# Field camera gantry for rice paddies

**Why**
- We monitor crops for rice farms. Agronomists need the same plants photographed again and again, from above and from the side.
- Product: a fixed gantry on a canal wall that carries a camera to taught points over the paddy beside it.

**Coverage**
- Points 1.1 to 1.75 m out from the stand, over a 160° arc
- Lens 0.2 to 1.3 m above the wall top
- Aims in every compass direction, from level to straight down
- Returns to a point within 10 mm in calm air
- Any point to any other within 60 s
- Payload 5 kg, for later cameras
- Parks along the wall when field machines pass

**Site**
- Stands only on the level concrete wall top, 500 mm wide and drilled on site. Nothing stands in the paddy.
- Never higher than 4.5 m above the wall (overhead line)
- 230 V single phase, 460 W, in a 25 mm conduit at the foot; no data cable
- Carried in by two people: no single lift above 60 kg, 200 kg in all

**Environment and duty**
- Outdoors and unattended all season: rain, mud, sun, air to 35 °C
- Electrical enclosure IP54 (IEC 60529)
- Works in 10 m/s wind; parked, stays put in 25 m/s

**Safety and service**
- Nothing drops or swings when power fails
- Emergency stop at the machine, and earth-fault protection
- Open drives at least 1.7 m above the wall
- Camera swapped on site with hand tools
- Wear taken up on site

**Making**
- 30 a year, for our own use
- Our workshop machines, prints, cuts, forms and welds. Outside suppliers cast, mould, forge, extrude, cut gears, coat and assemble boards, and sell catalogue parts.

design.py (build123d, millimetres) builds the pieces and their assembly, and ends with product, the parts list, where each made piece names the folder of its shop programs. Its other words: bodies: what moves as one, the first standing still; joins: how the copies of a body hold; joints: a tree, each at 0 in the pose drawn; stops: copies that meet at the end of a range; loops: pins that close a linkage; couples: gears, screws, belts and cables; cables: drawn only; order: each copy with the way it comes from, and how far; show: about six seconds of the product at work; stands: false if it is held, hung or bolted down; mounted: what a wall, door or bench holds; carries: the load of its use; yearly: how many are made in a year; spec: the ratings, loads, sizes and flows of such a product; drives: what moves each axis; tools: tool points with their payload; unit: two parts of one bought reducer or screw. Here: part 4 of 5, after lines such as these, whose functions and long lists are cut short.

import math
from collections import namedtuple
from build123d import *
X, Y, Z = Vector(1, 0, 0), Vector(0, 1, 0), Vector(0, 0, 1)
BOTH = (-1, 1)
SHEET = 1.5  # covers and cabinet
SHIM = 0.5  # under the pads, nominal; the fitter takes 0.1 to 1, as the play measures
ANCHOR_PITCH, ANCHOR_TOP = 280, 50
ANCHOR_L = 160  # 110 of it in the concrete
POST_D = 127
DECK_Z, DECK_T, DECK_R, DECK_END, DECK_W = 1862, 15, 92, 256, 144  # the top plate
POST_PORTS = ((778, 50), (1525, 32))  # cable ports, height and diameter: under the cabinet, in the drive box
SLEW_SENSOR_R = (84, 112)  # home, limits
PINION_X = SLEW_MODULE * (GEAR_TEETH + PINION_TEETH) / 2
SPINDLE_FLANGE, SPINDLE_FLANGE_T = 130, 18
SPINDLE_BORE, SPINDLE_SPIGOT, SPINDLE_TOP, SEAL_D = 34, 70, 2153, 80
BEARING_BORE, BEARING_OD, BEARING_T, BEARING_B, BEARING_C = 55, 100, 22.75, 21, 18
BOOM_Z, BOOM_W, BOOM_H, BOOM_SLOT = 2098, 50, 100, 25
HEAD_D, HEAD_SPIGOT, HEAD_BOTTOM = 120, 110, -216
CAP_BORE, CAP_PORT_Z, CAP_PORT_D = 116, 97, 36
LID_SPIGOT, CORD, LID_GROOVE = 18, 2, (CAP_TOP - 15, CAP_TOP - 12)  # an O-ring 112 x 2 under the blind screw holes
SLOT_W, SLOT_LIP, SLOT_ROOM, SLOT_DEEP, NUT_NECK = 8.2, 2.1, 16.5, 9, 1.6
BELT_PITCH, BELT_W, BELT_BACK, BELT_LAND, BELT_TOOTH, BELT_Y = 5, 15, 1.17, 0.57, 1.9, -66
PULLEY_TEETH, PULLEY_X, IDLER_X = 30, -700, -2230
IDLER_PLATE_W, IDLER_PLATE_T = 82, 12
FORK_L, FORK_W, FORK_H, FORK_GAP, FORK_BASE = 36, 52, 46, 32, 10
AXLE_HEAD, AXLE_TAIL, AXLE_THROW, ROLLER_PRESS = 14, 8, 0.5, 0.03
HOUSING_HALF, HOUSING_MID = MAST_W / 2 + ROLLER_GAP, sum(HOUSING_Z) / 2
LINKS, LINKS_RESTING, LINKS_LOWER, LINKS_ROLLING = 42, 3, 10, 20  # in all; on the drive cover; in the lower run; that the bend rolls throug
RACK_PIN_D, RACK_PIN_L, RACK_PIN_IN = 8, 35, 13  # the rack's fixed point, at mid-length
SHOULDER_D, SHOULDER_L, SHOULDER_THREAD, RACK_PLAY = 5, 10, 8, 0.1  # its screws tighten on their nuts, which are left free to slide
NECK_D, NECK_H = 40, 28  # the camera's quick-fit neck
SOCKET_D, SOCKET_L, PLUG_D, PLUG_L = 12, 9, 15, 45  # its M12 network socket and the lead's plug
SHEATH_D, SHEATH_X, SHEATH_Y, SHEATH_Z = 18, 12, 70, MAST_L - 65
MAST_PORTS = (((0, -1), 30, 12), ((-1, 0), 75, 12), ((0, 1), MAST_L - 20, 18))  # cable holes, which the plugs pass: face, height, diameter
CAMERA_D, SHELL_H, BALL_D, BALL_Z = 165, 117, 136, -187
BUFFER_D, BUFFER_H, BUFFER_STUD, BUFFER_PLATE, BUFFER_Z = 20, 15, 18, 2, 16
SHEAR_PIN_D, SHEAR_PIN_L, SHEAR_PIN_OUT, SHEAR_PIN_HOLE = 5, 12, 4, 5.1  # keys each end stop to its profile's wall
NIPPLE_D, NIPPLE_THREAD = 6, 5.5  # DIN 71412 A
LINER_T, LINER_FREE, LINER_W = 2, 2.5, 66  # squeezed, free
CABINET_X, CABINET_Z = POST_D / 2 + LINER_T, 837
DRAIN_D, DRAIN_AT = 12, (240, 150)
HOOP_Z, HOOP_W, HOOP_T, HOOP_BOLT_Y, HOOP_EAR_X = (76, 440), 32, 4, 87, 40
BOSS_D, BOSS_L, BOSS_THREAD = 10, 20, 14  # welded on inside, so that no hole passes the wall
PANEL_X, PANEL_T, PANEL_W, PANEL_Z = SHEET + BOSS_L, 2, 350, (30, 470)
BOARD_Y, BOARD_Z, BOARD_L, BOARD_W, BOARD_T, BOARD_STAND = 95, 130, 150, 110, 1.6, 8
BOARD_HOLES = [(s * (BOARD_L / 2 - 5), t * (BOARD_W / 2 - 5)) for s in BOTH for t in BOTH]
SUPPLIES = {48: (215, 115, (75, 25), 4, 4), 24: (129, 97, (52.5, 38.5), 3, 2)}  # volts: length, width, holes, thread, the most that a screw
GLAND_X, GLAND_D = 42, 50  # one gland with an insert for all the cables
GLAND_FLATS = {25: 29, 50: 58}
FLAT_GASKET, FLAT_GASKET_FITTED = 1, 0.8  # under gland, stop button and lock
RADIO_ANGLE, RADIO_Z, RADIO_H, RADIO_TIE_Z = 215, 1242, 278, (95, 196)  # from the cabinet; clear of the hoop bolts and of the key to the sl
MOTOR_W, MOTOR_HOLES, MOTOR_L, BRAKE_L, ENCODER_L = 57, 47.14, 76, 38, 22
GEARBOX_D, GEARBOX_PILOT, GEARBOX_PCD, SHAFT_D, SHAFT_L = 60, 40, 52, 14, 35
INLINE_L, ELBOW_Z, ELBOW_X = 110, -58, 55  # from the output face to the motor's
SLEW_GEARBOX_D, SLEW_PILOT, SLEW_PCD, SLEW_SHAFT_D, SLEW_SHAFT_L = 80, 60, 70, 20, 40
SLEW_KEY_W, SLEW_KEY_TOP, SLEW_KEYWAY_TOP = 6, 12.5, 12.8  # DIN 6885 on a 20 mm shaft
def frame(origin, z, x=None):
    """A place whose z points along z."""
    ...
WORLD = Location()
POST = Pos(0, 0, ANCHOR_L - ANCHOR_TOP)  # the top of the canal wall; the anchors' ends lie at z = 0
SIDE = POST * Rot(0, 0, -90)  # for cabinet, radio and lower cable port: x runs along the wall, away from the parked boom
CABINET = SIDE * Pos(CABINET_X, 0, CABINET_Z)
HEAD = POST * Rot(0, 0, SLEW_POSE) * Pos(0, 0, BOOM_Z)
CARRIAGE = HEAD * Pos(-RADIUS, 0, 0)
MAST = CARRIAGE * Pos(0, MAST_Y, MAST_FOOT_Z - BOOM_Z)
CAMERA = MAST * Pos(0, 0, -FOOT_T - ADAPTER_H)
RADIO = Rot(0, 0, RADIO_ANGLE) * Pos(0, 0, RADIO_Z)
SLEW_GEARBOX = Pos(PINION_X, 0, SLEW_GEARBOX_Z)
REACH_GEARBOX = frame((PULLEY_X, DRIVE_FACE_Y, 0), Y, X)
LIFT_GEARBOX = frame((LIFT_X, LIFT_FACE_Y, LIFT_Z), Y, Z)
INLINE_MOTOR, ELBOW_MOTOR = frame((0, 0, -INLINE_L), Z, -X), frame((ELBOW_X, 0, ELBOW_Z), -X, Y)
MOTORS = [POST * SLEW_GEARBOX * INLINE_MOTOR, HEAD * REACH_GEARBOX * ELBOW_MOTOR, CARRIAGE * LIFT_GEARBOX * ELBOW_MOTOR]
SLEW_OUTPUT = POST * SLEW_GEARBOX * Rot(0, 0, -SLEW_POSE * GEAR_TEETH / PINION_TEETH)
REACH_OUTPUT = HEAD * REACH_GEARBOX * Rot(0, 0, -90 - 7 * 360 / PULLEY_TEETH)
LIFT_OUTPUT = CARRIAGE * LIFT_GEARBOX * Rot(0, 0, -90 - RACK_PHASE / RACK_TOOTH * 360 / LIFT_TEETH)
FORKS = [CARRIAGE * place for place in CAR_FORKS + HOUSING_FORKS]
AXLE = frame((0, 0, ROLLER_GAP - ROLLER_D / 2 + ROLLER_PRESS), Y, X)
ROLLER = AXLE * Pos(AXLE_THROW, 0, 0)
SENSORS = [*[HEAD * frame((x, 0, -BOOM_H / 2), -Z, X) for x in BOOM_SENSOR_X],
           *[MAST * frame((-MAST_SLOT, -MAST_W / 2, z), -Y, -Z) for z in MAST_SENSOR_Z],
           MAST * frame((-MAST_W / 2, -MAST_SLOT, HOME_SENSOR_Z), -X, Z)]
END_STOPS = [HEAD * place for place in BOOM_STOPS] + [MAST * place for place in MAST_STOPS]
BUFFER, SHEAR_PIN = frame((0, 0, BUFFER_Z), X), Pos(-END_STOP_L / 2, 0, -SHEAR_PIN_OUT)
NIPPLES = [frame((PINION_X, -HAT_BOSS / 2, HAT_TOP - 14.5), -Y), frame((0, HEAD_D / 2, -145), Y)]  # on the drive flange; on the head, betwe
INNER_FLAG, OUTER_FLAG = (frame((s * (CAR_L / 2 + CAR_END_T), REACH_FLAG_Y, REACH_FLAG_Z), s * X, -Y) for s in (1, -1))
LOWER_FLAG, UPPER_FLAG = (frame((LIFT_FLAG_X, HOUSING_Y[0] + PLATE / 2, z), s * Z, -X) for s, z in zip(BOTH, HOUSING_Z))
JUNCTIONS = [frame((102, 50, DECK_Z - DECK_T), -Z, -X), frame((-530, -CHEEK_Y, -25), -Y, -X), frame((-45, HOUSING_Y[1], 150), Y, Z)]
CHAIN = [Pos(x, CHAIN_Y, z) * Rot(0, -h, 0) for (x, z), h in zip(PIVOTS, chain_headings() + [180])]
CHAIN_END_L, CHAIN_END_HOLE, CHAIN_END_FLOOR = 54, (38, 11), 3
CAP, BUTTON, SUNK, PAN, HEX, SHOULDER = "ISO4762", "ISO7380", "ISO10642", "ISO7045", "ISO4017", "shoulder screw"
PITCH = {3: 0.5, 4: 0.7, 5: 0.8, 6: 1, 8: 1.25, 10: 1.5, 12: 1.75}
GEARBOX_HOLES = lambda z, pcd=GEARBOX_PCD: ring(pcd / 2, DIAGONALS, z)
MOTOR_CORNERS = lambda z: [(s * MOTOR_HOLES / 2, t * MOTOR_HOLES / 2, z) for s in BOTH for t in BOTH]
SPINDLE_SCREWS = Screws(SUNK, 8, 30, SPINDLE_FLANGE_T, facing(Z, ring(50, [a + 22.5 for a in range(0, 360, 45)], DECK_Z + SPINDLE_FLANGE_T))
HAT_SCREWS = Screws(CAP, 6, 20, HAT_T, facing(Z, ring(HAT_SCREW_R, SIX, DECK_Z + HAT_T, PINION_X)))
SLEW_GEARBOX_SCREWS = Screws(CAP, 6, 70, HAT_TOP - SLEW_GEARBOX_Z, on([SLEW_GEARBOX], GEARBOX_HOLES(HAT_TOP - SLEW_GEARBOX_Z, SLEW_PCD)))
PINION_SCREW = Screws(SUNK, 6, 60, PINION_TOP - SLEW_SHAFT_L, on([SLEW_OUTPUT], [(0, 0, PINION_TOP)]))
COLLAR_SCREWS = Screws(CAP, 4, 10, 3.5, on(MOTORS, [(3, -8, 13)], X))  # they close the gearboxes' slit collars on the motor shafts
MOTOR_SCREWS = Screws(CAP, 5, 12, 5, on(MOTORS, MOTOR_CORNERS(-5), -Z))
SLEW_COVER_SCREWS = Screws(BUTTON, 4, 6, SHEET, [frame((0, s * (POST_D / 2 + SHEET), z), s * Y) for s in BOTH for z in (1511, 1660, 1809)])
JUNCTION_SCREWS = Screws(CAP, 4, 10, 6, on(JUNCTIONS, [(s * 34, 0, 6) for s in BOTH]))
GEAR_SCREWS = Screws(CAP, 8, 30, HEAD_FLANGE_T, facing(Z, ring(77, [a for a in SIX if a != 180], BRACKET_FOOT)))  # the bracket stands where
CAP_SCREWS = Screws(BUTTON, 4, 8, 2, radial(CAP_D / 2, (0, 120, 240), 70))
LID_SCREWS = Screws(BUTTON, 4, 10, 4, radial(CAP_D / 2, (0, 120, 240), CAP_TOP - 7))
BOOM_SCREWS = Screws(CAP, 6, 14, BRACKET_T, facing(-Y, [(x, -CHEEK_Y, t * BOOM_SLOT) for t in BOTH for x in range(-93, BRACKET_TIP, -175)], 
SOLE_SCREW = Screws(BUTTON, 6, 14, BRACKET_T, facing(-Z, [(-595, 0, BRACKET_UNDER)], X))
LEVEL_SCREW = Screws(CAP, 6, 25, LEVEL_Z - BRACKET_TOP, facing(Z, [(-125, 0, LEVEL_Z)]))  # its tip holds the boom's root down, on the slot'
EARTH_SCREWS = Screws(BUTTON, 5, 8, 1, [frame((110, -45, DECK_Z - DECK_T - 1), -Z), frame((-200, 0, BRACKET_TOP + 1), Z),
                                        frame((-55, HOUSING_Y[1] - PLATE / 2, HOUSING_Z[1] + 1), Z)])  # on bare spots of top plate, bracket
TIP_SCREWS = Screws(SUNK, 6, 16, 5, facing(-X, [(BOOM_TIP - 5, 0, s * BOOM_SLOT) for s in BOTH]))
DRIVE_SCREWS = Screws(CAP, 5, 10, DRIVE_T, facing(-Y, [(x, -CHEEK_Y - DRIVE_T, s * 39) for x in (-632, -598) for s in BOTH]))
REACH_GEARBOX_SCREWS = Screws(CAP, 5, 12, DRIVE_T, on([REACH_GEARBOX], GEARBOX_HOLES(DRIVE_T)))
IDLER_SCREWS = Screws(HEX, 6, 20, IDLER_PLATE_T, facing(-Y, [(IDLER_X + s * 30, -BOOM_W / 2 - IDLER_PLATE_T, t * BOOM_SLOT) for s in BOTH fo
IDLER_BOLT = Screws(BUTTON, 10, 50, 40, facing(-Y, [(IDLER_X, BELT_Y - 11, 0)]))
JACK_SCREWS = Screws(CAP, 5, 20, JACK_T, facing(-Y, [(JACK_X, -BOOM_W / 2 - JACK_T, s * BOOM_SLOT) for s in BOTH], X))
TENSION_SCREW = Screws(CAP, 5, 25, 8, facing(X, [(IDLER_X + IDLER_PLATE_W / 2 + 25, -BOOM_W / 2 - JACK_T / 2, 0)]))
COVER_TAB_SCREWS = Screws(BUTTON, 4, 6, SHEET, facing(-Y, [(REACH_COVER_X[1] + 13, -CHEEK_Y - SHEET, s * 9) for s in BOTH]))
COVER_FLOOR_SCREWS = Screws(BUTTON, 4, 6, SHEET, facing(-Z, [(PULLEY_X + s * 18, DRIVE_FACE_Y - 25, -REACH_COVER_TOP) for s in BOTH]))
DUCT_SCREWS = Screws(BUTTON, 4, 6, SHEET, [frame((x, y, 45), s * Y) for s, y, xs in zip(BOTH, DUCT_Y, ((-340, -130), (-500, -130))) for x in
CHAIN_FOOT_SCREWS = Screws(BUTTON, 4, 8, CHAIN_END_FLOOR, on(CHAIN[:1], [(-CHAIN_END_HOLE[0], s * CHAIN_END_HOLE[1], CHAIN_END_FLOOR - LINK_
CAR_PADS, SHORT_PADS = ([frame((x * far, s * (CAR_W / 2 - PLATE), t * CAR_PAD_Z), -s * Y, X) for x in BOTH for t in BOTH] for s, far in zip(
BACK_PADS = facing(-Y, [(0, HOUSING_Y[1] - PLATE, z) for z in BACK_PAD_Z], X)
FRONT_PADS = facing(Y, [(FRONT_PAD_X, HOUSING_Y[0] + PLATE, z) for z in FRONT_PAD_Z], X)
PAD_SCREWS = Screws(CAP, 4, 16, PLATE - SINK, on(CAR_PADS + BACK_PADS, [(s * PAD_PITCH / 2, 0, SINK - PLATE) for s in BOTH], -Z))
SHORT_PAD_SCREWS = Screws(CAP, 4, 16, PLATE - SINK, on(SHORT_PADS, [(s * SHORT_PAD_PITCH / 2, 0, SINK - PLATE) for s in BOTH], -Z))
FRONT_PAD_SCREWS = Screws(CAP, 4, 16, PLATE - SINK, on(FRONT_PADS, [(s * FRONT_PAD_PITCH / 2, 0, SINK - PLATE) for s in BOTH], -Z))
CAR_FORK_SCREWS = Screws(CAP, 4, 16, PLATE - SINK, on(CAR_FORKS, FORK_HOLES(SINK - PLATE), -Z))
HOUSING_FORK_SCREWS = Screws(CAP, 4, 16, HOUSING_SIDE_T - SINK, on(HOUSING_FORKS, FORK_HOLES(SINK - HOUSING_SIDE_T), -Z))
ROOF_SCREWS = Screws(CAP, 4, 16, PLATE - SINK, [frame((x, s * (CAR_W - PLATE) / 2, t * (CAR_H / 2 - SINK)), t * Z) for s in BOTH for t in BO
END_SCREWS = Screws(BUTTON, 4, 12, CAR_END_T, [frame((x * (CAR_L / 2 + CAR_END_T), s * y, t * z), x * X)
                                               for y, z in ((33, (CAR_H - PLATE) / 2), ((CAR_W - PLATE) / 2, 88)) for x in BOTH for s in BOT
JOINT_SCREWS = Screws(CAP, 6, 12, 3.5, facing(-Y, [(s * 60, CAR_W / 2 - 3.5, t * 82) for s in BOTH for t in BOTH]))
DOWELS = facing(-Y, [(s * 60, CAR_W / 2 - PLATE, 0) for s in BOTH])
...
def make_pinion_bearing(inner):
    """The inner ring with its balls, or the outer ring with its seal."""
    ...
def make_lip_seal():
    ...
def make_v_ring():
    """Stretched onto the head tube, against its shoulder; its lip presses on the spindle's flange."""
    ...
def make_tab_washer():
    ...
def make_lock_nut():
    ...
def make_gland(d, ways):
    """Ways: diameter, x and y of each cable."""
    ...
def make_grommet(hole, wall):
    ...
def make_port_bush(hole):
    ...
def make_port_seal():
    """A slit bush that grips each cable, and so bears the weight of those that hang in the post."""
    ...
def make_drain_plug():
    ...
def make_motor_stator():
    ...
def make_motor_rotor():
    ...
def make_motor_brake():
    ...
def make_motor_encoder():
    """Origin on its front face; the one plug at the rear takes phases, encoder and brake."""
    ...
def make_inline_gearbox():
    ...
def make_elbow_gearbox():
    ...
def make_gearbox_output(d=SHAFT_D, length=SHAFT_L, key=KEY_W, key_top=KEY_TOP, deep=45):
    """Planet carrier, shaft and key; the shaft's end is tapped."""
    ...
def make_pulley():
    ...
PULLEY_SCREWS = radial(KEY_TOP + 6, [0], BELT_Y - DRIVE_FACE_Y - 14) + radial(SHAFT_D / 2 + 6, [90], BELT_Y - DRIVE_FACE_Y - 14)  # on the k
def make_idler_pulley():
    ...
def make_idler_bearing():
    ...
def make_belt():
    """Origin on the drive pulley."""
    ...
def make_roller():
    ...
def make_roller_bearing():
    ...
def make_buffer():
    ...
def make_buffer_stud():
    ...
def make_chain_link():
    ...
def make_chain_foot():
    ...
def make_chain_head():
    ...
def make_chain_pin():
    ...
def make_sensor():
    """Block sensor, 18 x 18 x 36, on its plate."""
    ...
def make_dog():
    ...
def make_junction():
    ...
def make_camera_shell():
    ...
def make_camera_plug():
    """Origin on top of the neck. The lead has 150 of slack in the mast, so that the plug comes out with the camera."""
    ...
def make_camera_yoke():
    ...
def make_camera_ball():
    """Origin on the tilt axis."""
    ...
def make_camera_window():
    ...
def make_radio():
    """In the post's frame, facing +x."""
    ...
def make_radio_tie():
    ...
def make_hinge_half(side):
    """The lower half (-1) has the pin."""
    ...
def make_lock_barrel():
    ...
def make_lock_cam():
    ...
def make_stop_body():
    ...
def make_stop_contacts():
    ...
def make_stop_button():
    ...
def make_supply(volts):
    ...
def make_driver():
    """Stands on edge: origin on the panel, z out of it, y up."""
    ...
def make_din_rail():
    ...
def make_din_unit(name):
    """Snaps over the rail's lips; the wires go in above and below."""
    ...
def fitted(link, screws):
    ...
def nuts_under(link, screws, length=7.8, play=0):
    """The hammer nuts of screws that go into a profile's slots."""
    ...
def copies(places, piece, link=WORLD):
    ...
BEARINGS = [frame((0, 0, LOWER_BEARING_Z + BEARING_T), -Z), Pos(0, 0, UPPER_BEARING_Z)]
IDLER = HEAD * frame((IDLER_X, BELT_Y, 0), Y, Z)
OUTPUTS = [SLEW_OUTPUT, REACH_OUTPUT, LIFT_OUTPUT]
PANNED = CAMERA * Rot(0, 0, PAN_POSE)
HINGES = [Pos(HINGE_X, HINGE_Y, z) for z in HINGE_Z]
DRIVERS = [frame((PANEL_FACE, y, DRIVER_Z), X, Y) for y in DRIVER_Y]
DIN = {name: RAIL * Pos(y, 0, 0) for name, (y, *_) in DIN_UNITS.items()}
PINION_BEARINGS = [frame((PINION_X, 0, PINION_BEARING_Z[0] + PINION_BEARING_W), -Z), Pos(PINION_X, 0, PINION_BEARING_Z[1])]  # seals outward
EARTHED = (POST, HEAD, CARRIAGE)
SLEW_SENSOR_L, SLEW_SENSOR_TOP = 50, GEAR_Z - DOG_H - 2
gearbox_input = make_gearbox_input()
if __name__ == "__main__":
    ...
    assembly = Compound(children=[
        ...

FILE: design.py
        *copies(BEARINGS, make_bearing_cone(), POST),  # Bearing cone
        *copies(BEARINGS, make_bearing_cup(), POST),  # Bearing cup
        HEAD * Pos(0, 0, HEAD_BOTTOM + 3) * make_lip_seal(),  # Lip seal-1
        POST * Pos(0, 0, DECK_Z + SPINDLE_FLANGE_T) * make_v_ring(),  # V ring-1
        POST * Pos(0, 0, NUT_Z) * make_tab_washer(),  # Tab washer-1
        POST * Pos(0, 0, NUT_Z + 1.5) * make_lock_nut(),  # Lock nut-1
        POST * Pos(PINION_X, 0, 0) * make_drive_flange(),  # Drive flange-1
        *copies(PINION_BEARINGS, make_pinion_bearing(False), POST),  # Pinion bearing outer
        *copies(PINION_BEARINGS, make_pinion_bearing(True), POST),  # Pinion bearing inner
        *copies([POST * NIPPLES[0], HEAD * NIPPLES[1]], make_grease_nipple()),  # Grease nipple
        *fitted(POST, HAT_SCREWS),  # Flange screw
        POST * SLEW_GEARBOX * make_inline_gearbox(),  # Slew gearbox-1
        OUTPUTS[0] * make_gearbox_output(SLEW_SHAFT_D, SLEW_SHAFT_L, SLEW_KEY_W, SLEW_KEY_TOP, INLINE_L / 2),  # Slew gearbox output-1
        MOTORS[0] * gearbox_input,  # Slew gearbox input-1
        *fitted(POST, SLEW_GEARBOX_SCREWS),  # Slew gearbox screw
        *copies([HEAD * REACH_GEARBOX, CARRIAGE * LIFT_GEARBOX], make_elbow_gearbox()),  # Axis gearbox
        *copies(OUTPUTS[1:], make_gearbox_output()),  # Axis gearbox output
        *copies(MOTORS[1:], gearbox_input),  # Axis gearbox input
        *copies(MOTORS, make_motor_stator()),  # Braked motor stator
        *copies(MOTORS, make_motor_rotor()),  # Braked motor rotor
        *copies(MOTORS, make_motor_brake()),  # Motor brake
        *copies([place * Pos(0, 0, -MOTOR_L - BRAKE_L) for place in MOTORS], make_motor_encoder()),  # Braked motor encoder
        *fitted(WORLD, MOTOR_SCREWS),  # Motor screw
        *fitted(WORLD, COLLAR_SCREWS),  # Collar screw
        SLEW_OUTPUT * make_slew_pinion(),  # Slew pinion-1
        PINION_SCREW.seats[0] * make_pinion_washer(),  # Pinion washer-1
        *fitted(WORLD, PINION_SCREW),  # Pinion screw
        *[copy for k, link in enumerate(EARTHED) for copy in fitted(link, some(EARTH_SCREWS, k, k + 1))],  # Earth screw

        *[link * seat * Pos(0, 0, -EARTH_SCREWS.grip) * make_sleeve(5.3, 10, 0, EARTH_SCREWS.grip) for link, seat in zip(EARTHED, EARTH_SCREWS.seats)],  # Earth washer
        *copies([Pos(r, 0, SLEW_SENSOR_TOP) for r in SLEW_SENSOR_R], make_sleeve(0, 12, -SLEW_SENSOR_L, 0), POST),  # Slew sensor
        *copies([Pos(r, 0, DECK_Z - DECK_T - 4) for r in SLEW_SENSOR_R], make_nut(12, 17, 4), POST),  # Sensor nut
        *copies([link * place for link, place in zip((POST, HEAD, CARRIAGE), JUNCTIONS)], make_junction()),  # Junction box
        *[copy for k, link in enumerate((POST, HEAD, CARRIAGE)) for copy in fitted(link, some(JUNCTION_SCREWS, 2 * k, 2 * k + 2))],  # Junction screw
        POST * make_slew_cover(),  # Slew cover-1
        POST * make_slew_cover_back(),  # Slew cover back-1
        *fitted(POST, SLEW_COVER_SCREWS),  # Slew cover screw

        HEAD * make_head_tube(),  # Head tube-1
        HEAD * make_head_flange(),  # Head flange-1
        HEAD * make_front_cheek(),  # Front cheek-1
        HEAD * make_rear_cheek(),  # Rear cheek-1
        HEAD * make_bracket_roof(),  # Bracket roof-1
        HEAD * make_bracket_sole(),  # Bracket sole-1
        HEAD * make_slew_gear(),  # Slew gear-1
        *fitted(HEAD, GEAR_SCREWS),  # Gear screw
        *copies(DOGS, make_dog(), HEAD),  # Dog
        HEAD * make_funnel(),  # Funnel-1
        HEAD * make_head_cap(),  # Head cap-1
        HEAD * CAP_PORT * make_port_seal(),  # Port seal-1
        *fitted(HEAD, CAP_SCREWS),  # Cap screw
        HEAD * make_head_lid(),  # Head lid-1
        HEAD * Pos(0, 0, sum(LID_GROOVE) / 2) * make_o_ring(),  # Lid seal-1
        *fitted(HEAD, LID_SCREWS),  # Lid screw
        HEAD * make_duct(),  # Duct-1
        HEAD * make_duct_hood(),  # Duct hood-1
        HEAD * make_chain_box(),  # Chain box-1
        *fitted(HEAD, DUCT_SCREWS),  # Duct screw

        HEAD * make_boom(),  # Boom-1
        *copies([Pos(0, 0, t * BOOM_SLOT) for t in BOTH], make_nut_bar(), HEAD),  # Nut bar
        *fitted(HEAD, BOOM_SCREWS),  # Boom screw
        *fitted(HEAD, SOLE_SCREW),  # Sole screw
        *nuts_under(HEAD, SOLE_SCREW),  # Sole nut
        *fitted(HEAD, LEVEL_SCREW),  # Level screw
        HEAD * LEVEL_SCREW.seats[0] * Pos(0, 0, -LEVEL_SCREW.grip) * make_nut(6),  # Level nut-1
        HEAD * make_boom_cap(),  # Boom cap-1
        *fitted(HEAD, TIP_SCREWS),  # Tip screw
        HEAD * make_drive_bracket(),  # Drive bracket-1
        *fitted(HEAD, DRIVE_SCREWS),  # Drive bracket screw
        *fitted(HEAD, REACH_GEARBOX_SCREWS),  # Reach gearbox screw
        REACH_OUTPUT * make_pulley(),  # Pulley-1
        *copies(PULLEY_SCREWS, make_set_screw(5, 6), REACH_OUTPUT),  # Pulley screw
        HEAD * frame((PULLEY_X, BELT_Y, 0), -Y, X) * make_belt(),  # Belt-1
        HEAD * make_idler_plate(),  # Idler plate-1
        *fitted(HEAD, IDLER_SCREWS),  # Idler screw
        *nuts_under(HEAD, IDLER_SCREWS),  # Idler nut
        HEAD * frame((IDLER_X, -BOOM_W / 2 - IDLER_PLATE_T, 0), -Y) * make_idler_spacer(),  # Idler spacer-1
        IDLER * make_idler_pulley(),  # Idler pulley-1
        IDLER * make_idler_bearing(),  # Idler bearing-1
        *fitted(HEAD, IDLER_BOLT),  # Idler bolt
        HEAD * make_jack_block(),  # Jack block-1
        *fitted(HEAD, JACK_SCREWS),  # Jack screw
        *nuts_under(HEAD, JACK_SCREWS),  # Jack nut
        *fitted(HEAD, TENSION_SCREW),  # Tension screw
        HEAD * TENSION_SCREW.seats[0] * Pos(0, 0, -TENSION_SCREW.grip) * make_nut(5),  # Tension nut-1
        HEAD * make_reach_cover(),  # Reach cover-1
        HEAD * make_reach_cover_floor(),  # Reach cover floor-1
        *fitted(HEAD, COVER_TAB_SCREWS),  # Cover tab screw
        *fitted(HEAD, COVER_FLOOR_SCREWS),  # Cover floor screw
        HEAD * REACH_PORT * make_grommet(GROMMET_HOLE, SHEET),  # Reach grommet-1
        *copies([seat * frame((0, 0, -CHAIN_END_FLOOR - SHEET), -Z) for seat in CHAIN_FOOT_SCREWS.seats], make_clinch_nut(), HEAD),  # Clinch nut

        HEAD * CHAIN[0] * make_chain_foot(),  # Chain foot-1
        *copies(CHAIN[:-1], make_chain_link(), HEAD),  # Chain link
        *copies([place * frame((0, 0, 0), s * Y) for s in BOTH for place in CHAIN[1:-1]], make_chain_pin(), HEAD),  # Chain pin
        *copies([place * frame((0, 0, 0), s * Y) for s in BOTH for place in (CHAIN[0], CHAIN[-1])], make_chain_pin(), HEAD),  # Chain end pin
        HEAD * CHAIN[-1] * make_chain_head(),  # Chain head-1
        *fitted(HEAD, CHAIN_FOOT_SCREWS),  # Chain foot screw
        *fitted(CARRIAGE, CHAIN_HEAD_SCREWS),  # Chain head screw

        CARRIAGE * make_carriage_front(),  # Carriage front-1
        CARRIAGE * make_carriage_back(),  # Carriage back-1
        *copies([Rot(0, 180, 0), Location()], make_carriage_roof(), CARRIAGE),  # Carriage roof
        *fitted(CARRIAGE, ROOF_SCREWS),  # Roof screw
        CARRIAGE * make_inner_end(),  # Inner end-1
        CARRIAGE * make_outer_end(),  # Outer end-1
        *fitted(CARRIAGE, END_SCREWS),  # End screw
        *copies(FORKS, make_fork()),  # Fork
        *copies([fork * AXLE for fork in FORKS], make_roller_axle()),  # Roller axle
        *copies([fork * AXLE * Pos(0, 0, FORK_W / 2) for fork in FORKS], make_nut(8)),  # Axle nut
        *copies([fork * ROLLER for fork in FORKS], make_roller()),  # Roller
        *copies([fork * ROLLER for fork in FORKS], make_roller_bearing()),  # Roller bearing
        *fitted(CARRIAGE, CAR_FORK_SCREWS),  # Carriage fork screw
        *fitted(CARRIAGE, HOUSING_FORK_SCREWS),  # Housing fork screw
        *copies([place * Pos(0, 0, SHIM) for place in CAR_PADS + BACK_PADS], make_pad(), CARRIAGE),  # Pad
        *copies(CAR_PADS + BACK_PADS, make_pad_shim(), CARRIAGE),  # Pad shim
        *fitted(CARRIAGE, PAD_SCREWS),  # Pad screw
        *copies(SHORT_PADS, make_short_pad(), CARRIAGE),  # Short pad
        *fitted(CARRIAGE, SHORT_PAD_SCREWS),  # Short pad screw
        *copies(FRONT_PADS, make_front_pad(), CARRIAGE),  # Front pad
        *fitted(CARRIAGE, FRONT_PAD_SCREWS),  # Front pad screw
        CARRIAGE * make_belt_angle(),  # Belt angle-1
        *fitted(CARRIAGE, ANGLE_SCREWS),  # Angle screw
        CARRIAGE * make_belt_clamp(),  # Belt clamp-1
        *fitted(CARRIAGE, CLAMP_SCREWS),  # Clamp screw
        CARRIAGE * INNER_FLAG * make_flag(),  # Flag-1
        CARRIAGE * UPPER_FLAG * make_upper_flag(),  # Upper flag-1
        CARRIAGE * OUTER_FLAG * make_short_flag(),  # Short flag-1
        CARRIAGE * LOWER_FLAG * make_lower_flag(),  # Lower flag-1
        *fitted(CARRIAGE, REACH_FLAG_SCREWS),  # Reach flag screw
        *fitted(CARRIAGE, LIFT_FLAG_SCREWS),  # Lift flag screw
        CARRIAGE * make_housing_front(),  # Housing front-1
        CARRIAGE * make_housing_back(),  # Housing back-1
        *copies([Pos(0, 0, 2 * HOUSING_MID) * Rot(0, 180, 0), Location()], make_housing_side(), CARRIAGE),  # Housing side
        *fitted(CARRIAGE, HOUSING_SCREWS),  # Housing screw
        *copies(DOWELS, make_spring_pin(SPRING_PIN_D, SPRING_PIN_L), CARRIAGE),  # Dowel
        *fitted(CARRIAGE, JOINT_SCREWS),  # Joint screw
        CARRIAGE * make_lift_plate(),  # Lift plate-1
        *fitted(CARRIAGE, LIFT_PLATE_SCREWS),  # Lift plate screw
        *fitted(CARRIAGE, LIFT_GEARBOX_SCREWS),  # Lift gearbox screw
        LIFT_OUTPUT * make_lift_pinion(),  # Lift pinion-1
        LIFT_OUTPUT * PINION_SET_SCREW * make_set_screw(4, 5),  # Key screw-1
        CARRIAGE * make_lift_cover(),  # Lift cover-1
        CARRIAGE * make_lift_cover_back(),  # Lift cover back-1
        CARRIAGE * make_chain_shelf(),  # Chain shelf-1
        *fitted(CARRIAGE, LIFT_COVER_SCREWS),  # Lift cover screw
        CARRIAGE * LIFT_GROMMET * make_grommet(GROMMET_HOLE, SHEET),  # Lift grommet-1
        CARRIAGE * make_loop_bracket(),  # Loop bracket-1
        *fitted(CARRIAGE, LOOP_SCREWS),  # Loop screw
        *copies(SHEATH_GLANDS, make_gland(25, [(SHEATH_D, 0, 0)])),  # Sheath gland
        *copies([place * Pos(0, 0, -5.5) for place in SHEATH_GLANDS], make_nut(25, 30, 3.5)),  # Sheath gland nut

        MAST * make_mast(),  # Mast-1
        *copies(MAST_BUSHES[:2], make_port_bush(MAST_PORTS[0][2]), MAST),  # Lead bush
        MAST * MAST_BUSHES[2] * make_port_bush(MAST_PORTS[2][2]),  # Mast bush-1
        MAST * make_rack(),  # Rack-1
        MAST * RACK_PIN * Pos(0, 0, RACK_PIN_L) * make_spring_pin(RACK_PIN_D, RACK_PIN_L),  # Rack pin-1
        *copies(RACK_SCREWS.seats, make_shoulder_screw(), MAST),  # Rack screw
        *nuts_under(MAST, RACK_SCREWS, 16, RACK_PLAY),  # Rack nut
        MAST * make_mast_foot(),  # Mast foot-1
        *copies([Rot(0, 0, 180), Location()], make_foot_cheek(), MAST),  # Foot cheek
        *fitted(MAST, CHEEK_SCREWS),  # Cheek screw
        *fitted(MAST, FOOT_SCREWS),  # Foot screw
        *nuts_under(MAST, FOOT_SCREWS),  # Foot nut
        *fitted(MAST, WIRE_SCREW),  # Safety wire screw
        MAST * make_camera_adapter(),  # Camera adapter-1
        *fitted(MAST, ADAPTER_SCREWS),  # Adapter screw
        *copies(NECK_SCREWS, make_set_screw(5, 16), MAST),  # Neck screw
        MAST * make_mast_cap(),  # Mast cap-1
        *fitted(MAST, TOP_SCREWS),  # Mast cap screw
        MAST * make_sheath_bracket(),  # Sheath bracket-1
        *fitted(MAST, SHEATH_SCREWS),  # Sheath screw
        *nuts_under(MAST, SHEATH_SCREWS),  # Sheath nut
        *fitted(MAST, TAB_SCREWS),  # Tab screw
        *copies([seat * frame((0, 0, -TAB_SCREWS.grip), -Z) for seat in TAB_SCREWS.seats], make_nut(4), MAST),  # Tab nut
        CAMERA * make_camera_shell(),  # Camera shell-1
        CAMERA * Pos(0, 0, NECK_H) * make_camera_plug(),  # Camera plug-1
        PANNED * make_camera_yoke(),  # Camera yoke-1
        PANNED * Pos(0, 0, BALL_Z) * make_camera_ball(),  # Camera ball-1
        PANNED * Pos(0, 0, BALL_Z) * make_camera_window(),  # Camera window-1
        *copies(SENSORS, make_sensor_plate()),  # Sensor plate
        *fitted(WORLD, SENSOR_PLATE_SCREWS),  # Sensor plate screw
        *nuts_under(WORLD, SENSOR_PLATE_SCREWS),  # Sensor plate nut
        *copies(SENSORS[:2], make_sensor()),  # Reach sensor
        *copies(SENSORS[2:], make_sensor()),  # Lift sensor
        *fitted(WORLD, SENSOR_SCREWS),  # Sensor screw
        *copies(END_STOPS[:2], make_boom_stop()),  # Boom stop
        *fitted(WORLD, BOOM_STOP_SCREWS),  # Boom stop screw
        *nuts_under(WORLD, BOOM_STOP_SCREWS),  # Boom stop nut
        *copies(END_STOPS[2:], make_mast_stop()),  # Mast stop
        *fitted(WORLD, MAST_STOP_SCREWS),  # Mast stop screw
        *nuts_under(WORLD, MAST_STOP_SCREWS),  # Mast stop nut
        *copies([place * SHEAR_PIN for place in END_STOPS], make_sleeve(0, SHEAR_PIN_D, 0, SHEAR_PIN_L)),  # Shear pin
        *copies([place * BUFFER for place in END_STOPS], make_buffer_stud()),  # Buffer stud
        *copies([place * BUFFER for place in END_STOPS], make_buffer()),  # Buffer

        CABINET * make_cabinet_shell(),  # Cabinet shell-1
        CABINET * make_cabinet_floor(),  # Cabinet floor-1
        CABINET * make_cabinet_header(),  # Cabinet header-1
        CABINET * make_cabinet_roof(),  # Cabinet roof-1
        *copies(HINGES, make_hinge_half(-1), CABINET),  # Hinge pin
        *copies(HINGES, make_hinge_half(1), CABINET),  # Hinge socket
        CABINET * make_door(),  # Door-1
        CABINET * make_door_stiffener(),  # Door stiffener-1
        CABINET * make_door_gasket(),  # Door gasket-1
        CABINET * LOCK * make_flat_gasket(19, 33),  # Lock gasket-1
        CABINET * LOCK * make_lock_barrel(),  # Lock barrel-1
        CABINET * LOCK * Pos(0, 0, -SHEET - 3) * make_nut(19, 22, 3),  # Lock barrel nut-1
        CABINET * LOCK * Rot(0, 0, -90) * make_lock_cam(),  # Lock cam-1
        *copies(EARTH_STUDS, make_weld_stud_stud(), CABINET),  # Earth stud
        *copies([place * Pos(0, 0, WELD_STUD_H) for place in EARTH_STUDS], make_sleeve(6.4, 12, 0, 1.6), CABINET),  # Stud washer
        *copies([place * Pos(0, 0, WELD_STUD_H + 1.6) for place in EARTH_STUDS], make_nut(6), CABINET),  # Earth nut
        *copies([Pos(0, 0, z) for z in HOOP_Z], make_back_bar(), CABINET),  # Back bar
        *fitted(CABINET, HOOP_BOLTS),  # Hoop bolt
        *copies([Pos(0, 0, CABINET_Z + z) for z in HOOP_Z], make_sleeve(POST_D + 2 * (LINER_T - LINER_FREE), POST_D + 2 * LINER_T, *span(LINER_W)), POST),  # Liner
        *copies([Pos(0, 0, CABINET_Z + z) for z in HOOP_Z], make_hoop(), SIDE),  # Hoop
        *copies([frame((HOOP_EAR_X - HOOP_T, s * HOOP_BOLT_Y, CABINET_Z + z), -X, Z) for z in HOOP_Z for s in BOTH], make_nylon_nut(), SIDE),  # Hoop nut
        CABINET * GLAND * make_flat_gasket(GLAND_D, GLAND_FLATS[GLAND_D]),  # Gland gasket-1
        CABINET * GLAND * Pos(0, 0, FLAT_GASKET_FITTED) * make_gland(GLAND_D, GLAND_WAYS.values()),  # Gland-1
        CABINET * GLAND * Pos(0, 0, -SHEET - 5) * make_nut(GLAND_D, 57, 5),  # Gland nut-1
        CABINET * DRAIN * make_drain_plug(),  # Drain plug-1
        CABINET * STOP * make_stop_body(),  # Stop body-1
        CABINET * STOP * make_flat_gasket(22, 29.5),  # Stop gasket-1
        CABINET * STOP * make_stop_button(),  # Stop button-1
        CABINET * STOP * make_stop_contacts(),  # Stop contacts-1
        *copies([seat * Pos(0, 0, -PANEL_T - BOSS_L) for seat in PANEL_SCREWS.seats], make_weld_boss(), CABINET),  # Panel standoff
        CABINET * make_mounting_panel(),  # Mounting panel-1
        *copies(PANEL_NUTS, make_clinch_nut(), CABINET),  # Panel clinch nut
        *fitted(CABINET, PANEL_SCREWS),  # Panel screw
        CABINET * SUPPLY[48] * make_supply(48),  # Motor supply-1
        *fitted(CABINET, SUPPLY_SCREWS[48]),  # Motor supply screw
        CABINET * SUPPLY[24] * make_supply(24),  # Logic supply-1
        *fitted(CABINET, SUPPLY_SCREWS[24]),  # Logic supply screw
        *copies(DRIVERS, make_driver(), CABINET),  # Stepper driver
        *fitted(CABINET, DRIVER_SCREWS),  # Driver screw
        *copies([BOARD * Pos(x, y, -BOARD_STAND) for x, y in BOARD_HOLES], make_sleeve(3, 4.2, 0, BOARD_STAND), CABINET),  # Board standoff
        CABINET * BOARD * make_controller_board(),  # Controller board-1
        *fitted(CABINET, BOARD_SCREWS),  # Board screw
        CABINET * RAIL * make_din_rail(),  # DIN rail-1
        *fitted(CABINET, RAIL_SCREWS),  # Rail screw
        CABINET * DIN["Mains terminals"] * make_din_unit("Mains terminals"),  # Mains terminals-1
        CABINET * DIN["Breaker"] * make_din_unit("Breaker"),  # Breaker-1
        CABINET * DIN["Surge arrester"] * make_din_unit("Surge arrester"),  # Surge arrester-1
        CABINET * DIN["Contactor"] * make_din_unit("Contactor"),  # Contactor-1
        CABINET * DIN["Safety relay"] * make_din_unit("Safety relay"),  # Safety relay-1
        CABINET * DIN["Gateway"] * make_din_unit("Gateway"),  # Gateway-1
        CABINET * DIN["Network switch"] * make_din_unit("Network switch"),  # Network switch-1
        CABINET * DIN["Data protector"] * make_din_unit("Data protector"),  # Data protector-1
        SIDE * RADIO * make_radio(),  # Radio-1
        *copies([Pos(0, 0, z) for z in RADIO_TIE_Z], make_radio_tie(), SIDE * RADIO),  # Radio tie
    ])


# The product


def where(link, point=(0, 0, 0)):
    return [round(v, 3) for v in (link * Pos(*point)).position]


def way(link, direction):
    return [round(v, 6) for v in (link * Pos(*direction)).position - link.position]


def made(name, material, finish):
    return {name: {"folder": name.lower().replace(" ", "_"), "material": material, "finish": finish, **({"threads": CUT_THREADS[name]} if name in CUT_THREADS else {})}}

def bought(name, sold_as, material, finish, grams, threads=(), **more):
    return {name: {"bought": sold_as, "material": material, "finish": finish, "grams": grams, **({"threads": list(threads)} if threads else {}), **more}}


def standard(name, size, finish="stainless steel", **more):
    return {name: {"bought": size, "finish": finish, **more}}


def thread(d, z0, z1, place=WORLD, male=False, pitch=None):
    return {"male": male, "d": d, "pitch": pitch or PITCH[d], "from": where(place, (0, 0, z0)), "to": where(place, (0, 0, z1))}


def gearbox_threads(motor, pcd=GEARBOX_PCD, screw=5):
    return [thread(screw, 0, -2 * screw, Pos(p)) for p in GEARBOX_HOLES(0, pcd)] + [thread(5, 0, 10, motor * Pos(p)) for p in MOTOR_CORNERS(0)]


CUT_THREADS = {"Spindle": [thread(BEARING_BORE, SPINDLE_RELIEF[1], SPINDLE_TOP, male=True, pitch=2)], "Roller axle": [thread(AXLE_TAIL, AXLE_THREAD, AXLE_ENDS[1], male=True)],
               "Top plate": [thread(12, DECK_Z - DECK_T, DECK_Z, Pos(r, 0), pitch=1) for r in SLEW_SENSOR_R]}
SCREWS = {"Collar screw": COLLAR_SCREWS, "Spindle screw": SPINDLE_SCREWS, "Flange screw": HAT_SCREWS, "Slew gearbox screw": SLEW_GEARBOX_SCREWS, "Motor screw": MOTOR_SCREWS, "Pinion screw": PINION_SCREW,
          "Junction screw": JUNCTION_SCREWS, "Slew cover screw": SLEW_COVER_SCREWS, "Gear screw": GEAR_SCREWS, "Cap screw": CAP_SCREWS, "Lid screw": LID_SCREWS, "Duct screw": DUCT_SCREWS,
          "Boom screw": BOOM_SCREWS, "Sole screw": SOLE_SCREW, "Level screw": LEVEL_SCREW, "Tip screw": TIP_SCREWS, "Drive bracket screw": DRIVE_SCREWS, "Reach gearbox screw": REACH_GEARBOX_SCREWS,
          "Idler screw": IDLER_SCREWS, "Idler bolt": IDLER_BOLT, "Jack screw": JACK_SCREWS, "Tension screw": TENSION_SCREW, "Cover tab screw": COVER_TAB_SCREWS,
          "Cover floor screw": COVER_FLOOR_SCREWS, "Chain foot screw": CHAIN_FOOT_SCREWS, "Chain head screw": CHAIN_HEAD_SCREWS, "Roof screw": ROOF_SCREWS, "End screw": END_SCREWS,
          "Carriage fork screw": CAR_FORK_SCREWS, "Housing fork screw": HOUSING_FORK_SCREWS, "Pad screw": PAD_SCREWS, "Short pad screw": SHORT_PAD_SCREWS, "Front pad screw": FRONT_PAD_SCREWS, "Angle screw": ANGLE_SCREWS,
          "Clamp screw": CLAMP_SCREWS, "Reach flag screw": REACH_FLAG_SCREWS, "Lift flag screw": LIFT_FLAG_SCREWS, "Housing screw": HOUSING_SCREWS, "Joint screw": JOINT_SCREWS,
          "Lift plate screw": LIFT_PLATE_SCREWS, "Lift gearbox screw": LIFT_GEARBOX_SCREWS, "Lift cover screw": LIFT_COVER_SCREWS, "Loop screw": LOOP_SCREWS, "Rack screw": RACK_SCREWS,
          "Foot screw": FOOT_SCREWS, "Safety wire screw": WIRE_SCREW, "Adapter screw": ADAPTER_SCREWS, "Mast cap screw": TOP_SCREWS, "Sheath screw": SHEATH_SCREWS,
          "Sensor plate screw": SENSOR_PLATE_SCREWS, "Sensor screw": SENSOR_SCREWS, "Hoop bolt": HOOP_BOLTS, "Panel screw": PANEL_SCREWS,
          "Motor supply screw": SUPPLY_SCREWS[48], "Logic supply screw": SUPPLY_SCREWS[24], "Driver screw": DRIVER_SCREWS, "Board screw": BOARD_SCREWS, "Rail screw": RAIL_SCREWS,
          "Earth screw": EARTH_SCREWS, "Boom stop screw": BOOM_STOP_SCREWS, "Mast stop screw": MAST_STOP_SCREWS, "Cheek screw": CHEEK_SCREWS, "Tab screw": TAB_SCREWS}
SLOT_NUTS = {f"{name} nut": SCREWS[f"{name} screw"] for name in ("Sole", "Idler", "Jack", "Rack", "Foot", "Sheath", "Sensor plate", "Boom stop", "Mast stop")}

S235, DC01, ALLOY, STAINLESS = "mild steel S235", "steel DC01", "aluminium 6061-T6", "stainless steel 304"
WHITE, SILVER, GUNMETAL, FLAKE, BLACK = "#eeeeec paint", "#dcdcd8 anodised aluminium", "#4c4c48 paint", "#4c4c48 zinc flake steel", "black plastic"
BRAKED = "closed-loop stepper motor NEMA 23, 1.9 N m, 4 A, IP65, with 24 V spring brake of 2 N m and 1000-line encoder"
INLINE = "planetary gearbox 80 mm, 50:1, 110 N m, NEMA 23 input"
ELBOW = "right-angle planetary gearbox 60 mm, 10:1, 15 N m, NEMA 23 input"
DOME = "network speed dome camera with pan and tilt motor drives, 20x zoom, PoE 18 W, IP66"
DRAG_CHAIN = "cable chain 25 x 38, R55, 42 links with end brackets"
TAPER = "taper roller bearing 30211, 55 x 100 x 22.75"
TRACK_ROLLER = "sealed track roller 12 x 40 x 30, acetal tyre"
IDLER_UNIT = "idler pulley HTD 5M, 30 teeth, on sealed ball bearings, bore 10"
HINGE, CAM_LOCK, STOP_UNIT = "weld-on bullet hinge 10 x 50", "cam lock 19 x 16 with dust cap and cranked cam", "emergency stop switch for a 22 mm hole, 40 mm mushroom, 2 NC, 24 V 3 A, IP65"
PINION_BEARING = "ball bearing 61907-RS, 35 x 55 x 10, sealed on one side, 6.2 kN static"
BUFFER_UNIT = "rubber stop buffer 20 x 15, one stud M6 x 18, 70 Shore A"

COLLAR_THREAD = thread(4, -3.5, -14, frame((3, -8, 13), X))

PIECES = {}
for entry in [
    *[made(name, S235, WHITE) for name in ("Base plate", "Post", "Gusset", "Top plate", "Slew stop", "Head flange", "Front cheek", "Rear cheek", "Bracket roof", "Bracket sole", "Hoop", "Chain shelf")],
    made("Head tube", "structural steel S355", WHITE),
    *[made(name, DC01, WHITE) for name in ("Slew cover", "Slew cover back", "Duct", "Duct hood", "Chain box", "Reach cover", "Reach cover floor", "Lift cover", "Lift cover back",
                                           "Cabinet shell", "Cabinet floor", "Cabinet header", "Cabinet roof", "Door", "Door stiffener")],
    *[made(name, "steel C45", FLAKE) for name in ("Spindle", "Drive flange", "Slew gear", "Slew pinion", "Lift pinion")],
    *[made(name, S235, "zinc steel") for name in ("Drive bracket", "Back bar", "Idler plate", "Nut bar")],
    *[made(name, STAINLESS, "stainless steel") for name in ("Pinion washer", "Loop bracket", "Sheath bracket", "Mast cap", "Pad shim")],
    *[made(name, S235, "black paint") for name in ("Flag", "Short flag", "Upper flag", "Lower flag")],
    *[made(name, "stainless steel 303", "stainless steel") for name in ("Roller axle", "Idler spacer")],
    *[made(name, ALLOY, SILVER) for name in ("Carriage front", "Carriage back", "Carriage roof", "Inner end", "Outer end", "Housing front", "Housing back", "Housing side", "Lift plate", "Mast foot", "Foot cheek")],
    *[made(name, ALLOY, "aluminium") for name in ("Fork", "Belt angle", "Belt clamp", "Jack block", "Sensor plate", "Boom stop", "Mast stop")],
    *[made(name, "aluminium 6063-T6", SILVER) for name in ("Boom", "Mast")],
    made("Head cap", ALLOY, WHITE), made("Camera adapter", ALLOY, WHITE), made("Head lid", ALLOY, GUNMETAL), made("Boom cap", ALLOY, GUNMETAL),
    *[made(name, "acetal (POM)", "white plastic") for name in ("Pad", "Short pad", "Front pad", "Funnel")], made("Rack", "PA6", "#e2d3ae plastic"),
    made("Door gasket", "foam", "black rubber"), made("Mounting panel", "galvanised steel DX51D", "zinc steel"), made("Controller board", "FR4", "green plastic"),
    *[standard(name, f"{s.kind} M{s.d}x{s.length}", "zinc steel" if s is HOOP_BOLTS else "stainless steel") for name, s in SCREWS.items() if s.kind != SHOULDER],
    *[bought(name, f"hammer nut for profile 30, slot 8, M{s.d}, steel", "mild steel", "zinc steel", 3.6, [thread(s.d, NUT_NECK, -4.2)]) for name, s in SLOT_NUTS.items() if s.kind != SHOULDER],
    bought("Rack screw", "shoulder screw 5 x 10, M4, A2", STAINLESS, "stainless steel", 4, [thread(RACK_SCREWS.d, -SHOULDER_L - 2, -RACK_SCREWS.length, male=True)]),
    bought("Rack nut", "slide-in T-nut for profile 30, slot 8, M4, 16 long, A2", STAINLESS, "stainless steel", 8.5, [thread(RACK_SCREWS.d, NUT_NECK, -4.2)]),
    bought("Anchor stud", f"resin anchor M12 x {ANCHOR_L}, steel 5.8, with its capsule for a hole of 14 x {ANCHOR_L - ANCHOR_TOP} in concrete", "mild steel", "zinc steel", 125, [thread(12, 0, -ANCHOR_L, male=True)]),
    standard("Anchor washer", "ISO7089 M12", "zinc steel"), standard("Anchor nut", "ISO4032 M12", "zinc steel"),
    standard("Key screw", "ISO4026 M4x5"), standard("Pulley screw", "ISO4026 M5x6"), standard("Neck screw", "ISO4026 M5x16"), standard("Axle nut", "ISO4032 M8"), standard("Hoop nut", "ISO7040 M8"),
    standard("Tension nut", "ISO4032 M5"), standard("Earth nut", "ISO4032 M6"), standard("Earth washer", "ISO7089 M5"), standard("Lid seal", f"ORING {CAP_BORE - 2 * CORD}x{CORD}", "black rubber"),
    bought("Dowel", "slotted spring pin ISO 8752 5 x 20, heavy duty, 17.54 kN", "spring steel", "blackened steel", 1.82),
    bought("Rack pin", f"slotted spring pin ISO 8752 {RACK_PIN_D} x {RACK_PIN_L}, heavy duty, zinc flake", "spring steel", "zinc steel", 8),
    standard("Level nut", "ISO4032 M6"), standard("Tab nut", "ISO4032 M4"), standard("Shear pin", f"ISO2338 {SHEAR_PIN_D}x{SHEAR_PIN_L}"),
    bought("Grease nipple", "grease nipple M6, DIN 71412 A, straight", "zinc steel", "zinc steel", 3.1, [thread(NIPPLE_D, -NIPPLE_THREAD, 0, male=True)]),
    bought("Pinion bearing outer", PINION_BEARING, "bearing steel 100Cr6", "ground steel", 36), bought("Pinion bearing inner", PINION_BEARING, "bearing steel 100Cr6", "ground steel", 44),
    standard("Clinch nut", "CLINCH M4"), standard("Panel clinch nut", "CLINCH M4"), standard("Board standoff", f"STANDOFF M3x{BOARD_STAND}"), standard("Stud washer", "ISO7089 M6"),
    bought("Earth stud", "weld stud M6 x 16, ISO 13918 PT, steel 4.8, copper plated", S235, "copper plated steel", 2.99, [thread(WELD_STUD_M, 2, WELD_STUD_L, male=True)]),
    bought("Panel standoff", f"weld boss {BOSS_D} x {BOSS_L}, tapped blind M6, bare steel", S235, WHITE, 9, [thread(PANEL_SCREWS.d, BOSS_L, BOSS_L - BOSS_THREAD)]),
    bought("Bearing cone", TAPER, "bearing steel 100Cr6", "ground steel", 480), bought("Bearing cup", TAPER, "bearing steel 100Cr6", "ground steel", 230),
    bought("Lip seal", "rotary shaft seal 80 x 100 x 10, type A, nbr", "rubber NBR", "black rubber", 45),
    bought("V ring", "V-ring seal VS-110", "rubber NBR", "black rubber", 35, flexible=True),
    bought("Tab washer", "tab washer MB11", "mild steel", "bare steel", 20), bought("Lock nut", "bearing lock nut KM11, M55 x 2", "mild steel", "blackened steel", 160, [thread(55, 0, 11, pitch=2)]),
    bought("Slew gearbox", INLINE, "steel and aluminium", "aluminium", 1600, gearbox_threads(INLINE_MOTOR, SLEW_PCD, SLEW_GEARBOX_SCREWS.d)),
    bought("Slew gearbox output", INLINE, "steel", "ground steel", 900, [thread(PINION_SCREW.d, SLEW_SHAFT_L, SLEW_SHAFT_L - 14)]), bought("Slew gearbox input", INLINE, "steel", "ground steel", 120, [COLLAR_THREAD]),
    bought("Axis gearbox", ELBOW, "steel and aluminium", "aluminium", 1100, gearbox_threads(ELBOW_MOTOR)),
    bought("Axis gearbox output", ELBOW, "steel", "ground steel", 380), bought("Axis gearbox input", ELBOW, "steel", "ground steel", 120, [COLLAR_THREAD]),
    bought("Braked motor stator", BRAKED, "laminated steel", "black paint", 780), bought("Braked motor rotor", BRAKED, "steel", "ground steel", 340),
    bought("Motor brake", BRAKED, "steel", "zinc steel", 380), bought("Braked motor encoder", BRAKED, "aluminium", "black paint", 70),
    bought("Slew sensor", "inductive proximity sensor M12 x 1, range 4 mm, 24 V, PNP NC, IP67", "brass", "#3a3f48 paint", 25, [thread(12, 0, -SLEW_SENSOR_L, male=True, pitch=1)]),
    bought("Sensor nut", "hex lock nut M12x1, 17 across flats, 4 high", "brass", "nickel", 4, [thread(12, 0, 4, pitch=1)]),
    *[bought(name, "inductive proximity sensor 18 x 18 x 36, range 5 mm, 24 V, PNP NC, IP67", "PBT", finish, 20) for name, finish in (("Reach sensor", "#1f2c33 plastic"), ("Lift sensor", "#3a9fbf plastic"))],
    bought("Junction box", "sensor distribution box, 3 x M8, 24 V, IP67", "PBT", "dark grey plastic", 45),
    bought("Dog", "hexagon standoff M6 x 24, male, steel", "mild steel", "blackened steel", 18, [thread(6, 0, -10, male=True)]),
    bought("Pulley", "timing pulley HTD 5M, 30 teeth, 15 mm belt, bore 14 with keyway and two M5 set screw holes", "aluminium 6061", "aluminium", 95, [thread(5, -5.7, out, place) for place, out in zip(PULLEY_SCREWS, (1.5, 3.5))]),
    bought("Idler pulley", IDLER_UNIT, "aluminium 6061", "aluminium", 55), bought("Idler bearing", IDLER_UNIT, "bearing steel 100Cr6", "blackened steel", 64),
    bought("Belt", "timing belt HTD 5M, 15 wide, open, 3210 long, polyurethane with steel cords", "rubber", "#cdbd8c plastic", 200, flexible=True),
    bought("Roller", TRACK_ROLLER, "acetal (POM)", "white plastic", 50), bought("Roller bearing", TRACK_ROLLER, "bearing steel 100Cr6", "ground steel", 55),
    bought("Buffer", BUFFER_UNIT, "rubber NBR", "black rubber", 5), bought("Buffer stud", BUFFER_UNIT, "mild steel", "zinc steel", 8, [thread(6, 0, -BUFFER_STUD, male=True)]),
    bought("Chain link", DRAG_CHAIN, "PA6-GF30", "#26262a plastic", 24), bought("Chain pin", DRAG_CHAIN, "PA6", "#e6bf3c plastic", 0.5), bought("Chain end pin", DRAG_CHAIN, "PA6", BLACK, 0.5),
    bought("Chain foot", DRAG_CHAIN, "PA6-GF30", "#26262a plastic", 26), bought("Chain head", DRAG_CHAIN, "PA6-GF30", "#26262a plastic", 26),
    bought("Camera shell", DOME, "aluminium A380", "#f2f0ee paint", 1100, [thread(SOCKET_D, NECK_H + 1, NECK_H + SOCKET_L, male=True, pitch=1)]), bought("Camera yoke", DOME, "PC-ABS", BLACK, 450),
    bought("Camera ball", DOME, "PC-ABS", BLACK, 600), bought("Camera window", DOME, "glass", "#2b3038 plastic", 25),
    bought("Camera plug", "M12 X-coded network plug, IP67, moulded on the camera's lead", "PA6", BLACK, 12, [thread(SOCKET_D, 1, SOCKET_L, pitch=1)]),
    bought("Port seal", f"slit rubber cable bush with six ways, hole {CAP_PORT_D} mm", "rubber EPDM", "black rubber", 14, flexible=True),
    bought("Drain plug", f"push-in drain and vent plug for a {DRAIN_D} mm hole, IP55", "rubber EPDM", "black rubber", 1.5, flexible=True),
    *[bought(name, f"slit push-in rubber grommet, hole {d} mm", "rubber EPDM", "black rubber", d / 10, flexible=True)
      for name, d in (("Lower bush", POST_PORTS[0][1]), ("Upper bush", POST_PORTS[1][1]), ("Lead bush", MAST_PORTS[0][2]), ("Mast bush", MAST_PORTS[2][2]))],
    *[bought(name, f"rubber grommet for a {GROMMET_HOLE} mm hole, {SHEET} mm panel", "rubber EPDM", "black rubber", 2, flexible=True) for name in ("Reach grommet", "Lift grommet")],
    bought("Gland", "split cable gland M50 x 1.5 with a slit insert for ten cables that have their plugs on, nylon, IP66", "PA6", BLACK, 70, [thread(GLAND_D, 0, -8, male=True, pitch=1.5)]),
    bought("Gland nut", "gland lock nut M50 x 1.5, 57 across flats", "brass", "nickel", 35, [thread(GLAND_D, 0, 5, pitch=1.5)]),
    bought("Sheath gland", "split gland M25 x 1.5 for an 18 mm braided sleeve, nylon", "PA6", BLACK, 14, [thread(25, 0, -8, male=True, pitch=1.5)]),
    bought("Sheath gland nut", "hex lock nut M25x1.5, 30 across flats, 3.5 high", "brass", "nickel", 8, [thread(25, 0, 3.5, pitch=1.5)]),
    bought("Hinge pin", HINGE, S235, WHITE, 18.5), bought("Hinge socket", HINGE, S235, WHITE, 10.6),
    bought("Lock barrel", CAM_LOCK, "zinc", "chrome", 30, [thread(19, 0, -16, male=True, pitch=1)]), bought("Lock cam", CAM_LOCK, "zinc", "zinc steel", 28),
    bought("Lock barrel nut", "hex lock nut M19x1, 22 across flats, 3 high", "mild steel", "zinc steel", 3, [thread(19, 0, 3, pitch=1)]),
    bought("Stop body", STOP_UNIT, "PA6", "yellow plastic", 15, [thread(22, 0, -16, male=True, pitch=1.5)]), bought("Stop button", STOP_UNIT, "PA6", "red plastic", 15),
    *[bought(name, f"flat gasket {size} x {FLAT_GASKET}", "rubber NBR", "black rubber", grams) for name, size, grams in (("Stop gasket", "22 x 29.5", 0.4), ("Gland gasket", "50 x 58", 0.8), ("Lock gasket", "19 x 33", 0.7))],
    bought("Stop contacts", STOP_UNIT, "PA6", BLACK, 35, [thread(22, -SHEET, -16, pitch=1.5)]),
    bought("Liner", "rubber pole-clamp liner 66 x 2.5, cut from the roll", "rubber EPDM", "#1a9a70 plastic", 65),
    *[bought(name, sold_as, "aluminium", "aluminium", grams, [thread(SUPPLIES[v][3], 0, SUPPLIES[v][4] + 1, Pos(s * SUPPLIES[v][2][0], t * SUPPLIES[v][2][1])) for s in BOTH for t in BOTH])
      for name, v, sold_as, grams in (("Motor supply", 48, "enclosed power supply 48 V 350 W, 7.3 A, 215 x 115 x 30", 760), ("Logic supply", 24, "enclosed power supply 24 V 108 W, 4.5 A, 129 x 97 x 30", 340))],
    bought("Stepper driver", "closed-loop stepper driver 24 to 50 V, 6 A peak, step and direction inputs", "aluminium", "black paint", 280),
    bought("DIN rail", "top-hat rail 35 x 7.5, 300 long", "galvanised steel DX51D", "zinc steel", 100),
    bought("Mains terminals", "rail terminal blocks L, N and PE, 4 mm2, 230 V 32 A", "PA6 V0", "grey plastic", 45),
    bought("Breaker", "residual-current circuit breaker and isolator, 2 poles, 230 V 10 A, 30 mA", "PA6 V0", "light grey plastic", 200),
    bought("Surge arrester", "surge arrester type 2, 230 V 20 kA", "PA6 V0", "orange plastic", 220),
    bought("Contactor", "installation contactor, 2 poles and a mirror contact, 230 V 25 A, coil 24 V", "PA6 V0", "light grey plastic", 200),
    bought("Safety relay", "emergency stop safety relay, two channels, monitored start, 24 V, 2 contacts of 6 A", "PA6 V0", "yellow plastic", 190),
    bought("Data protector", "rail-mounted surge protector for two PoE network lines, 60 V 10 kA", "aluminium", "aluminium", 150),
    bought("Gateway", "rail-mounted gateway computer, 24 V 8 W, Ethernet and serial", "aluminium", "dark grey paint", 450),
    bought("Network switch", "rail-mounted PoE network switch, 5 ports, 24 V 30 W", "aluminium", "blue paint", 380),
    bought("Radio", "outdoor wireless bridge 5 GHz, PoE 6 W, IP65", "ASA", "#dedcc4 plastic", 400), bought("Radio tie", "cable tie 4.8 x 500, UV-proof nylon", "PA6", "white plastic", 3, flexible=True),
]:
    PIECES.update(entry)

COUNTS = {name: len(s.seats) for name, s in (SCREWS | SLOT_NUTS).items()} | {
    "Gusset": 4, "Anchor stud": 4, "Anchor washer": 4, "Anchor nut": 4, "Bearing cup": 2, "Slew sensor": 2, "Sensor nut": 2, "Dog": 3, "Clinch nut": 2, "Carriage roof": 2, "Fork": 8, "Roller axle": 8,
    "Axle nut": 8, "Roller bearing": 8, "Pad": 6, "Short pad": 4, "Front pad": 2, "Housing side": 2, "Dowel": 2, "Neck screw": 4, "Hinge pin": 2, "Hinge socket": 2, "Back bar": 2, "Liner": 2, "Hoop": 2,
    "Hoop nut": 4, "Panel standoff": 4, "Board standoff": 4, "Stepper driver": 3, "Radio tie": 2, "Lead bush": 2, "Chain link": LINKS,
    "Pad shim": 6, "Nut bar": 2, "Foot cheek": 2, "Pulley screw": 2, "Panel clinch nut": len(PANEL_NUTS), "Pinion bearing outer": 2, "Pinion bearing inner": 2, "Tab nut": 2,
    "Boom stop": 2, "Mast stop": 2}


def named(text):
    """Copies from a list such as "Post, Gusset, Pad-3, Fork-5:8"; a bare name means all its copies."""
    found = []
    for item in text.split(", "):
        name, _, numbers = item.partition("-")
        first, _, last = (numbers or f"1:{COUNTS.get(name, 1)}").partition(":")
        found += [f"{name}-{k}" for k in range(int(first), int(last or first) + 1)]
    return found


def joined(how, text, to):
    return [[a, b, how] for a in named(text) for b in named(to)]


def put(text, link=None, direction=None, travel=30, **more):
    step = {"put": [text] if text[0] == "@" else named(text), **more}
    return step | {"from": way(link, direction), "travel": travel} if direction else step


def route_in(text, link, *moves):
    """Goes in by several straight moves, given from its place outward."""
    return {"put": [text] if text[0] == "@" else named(text), "path": [way(link, move) for move in moves]}
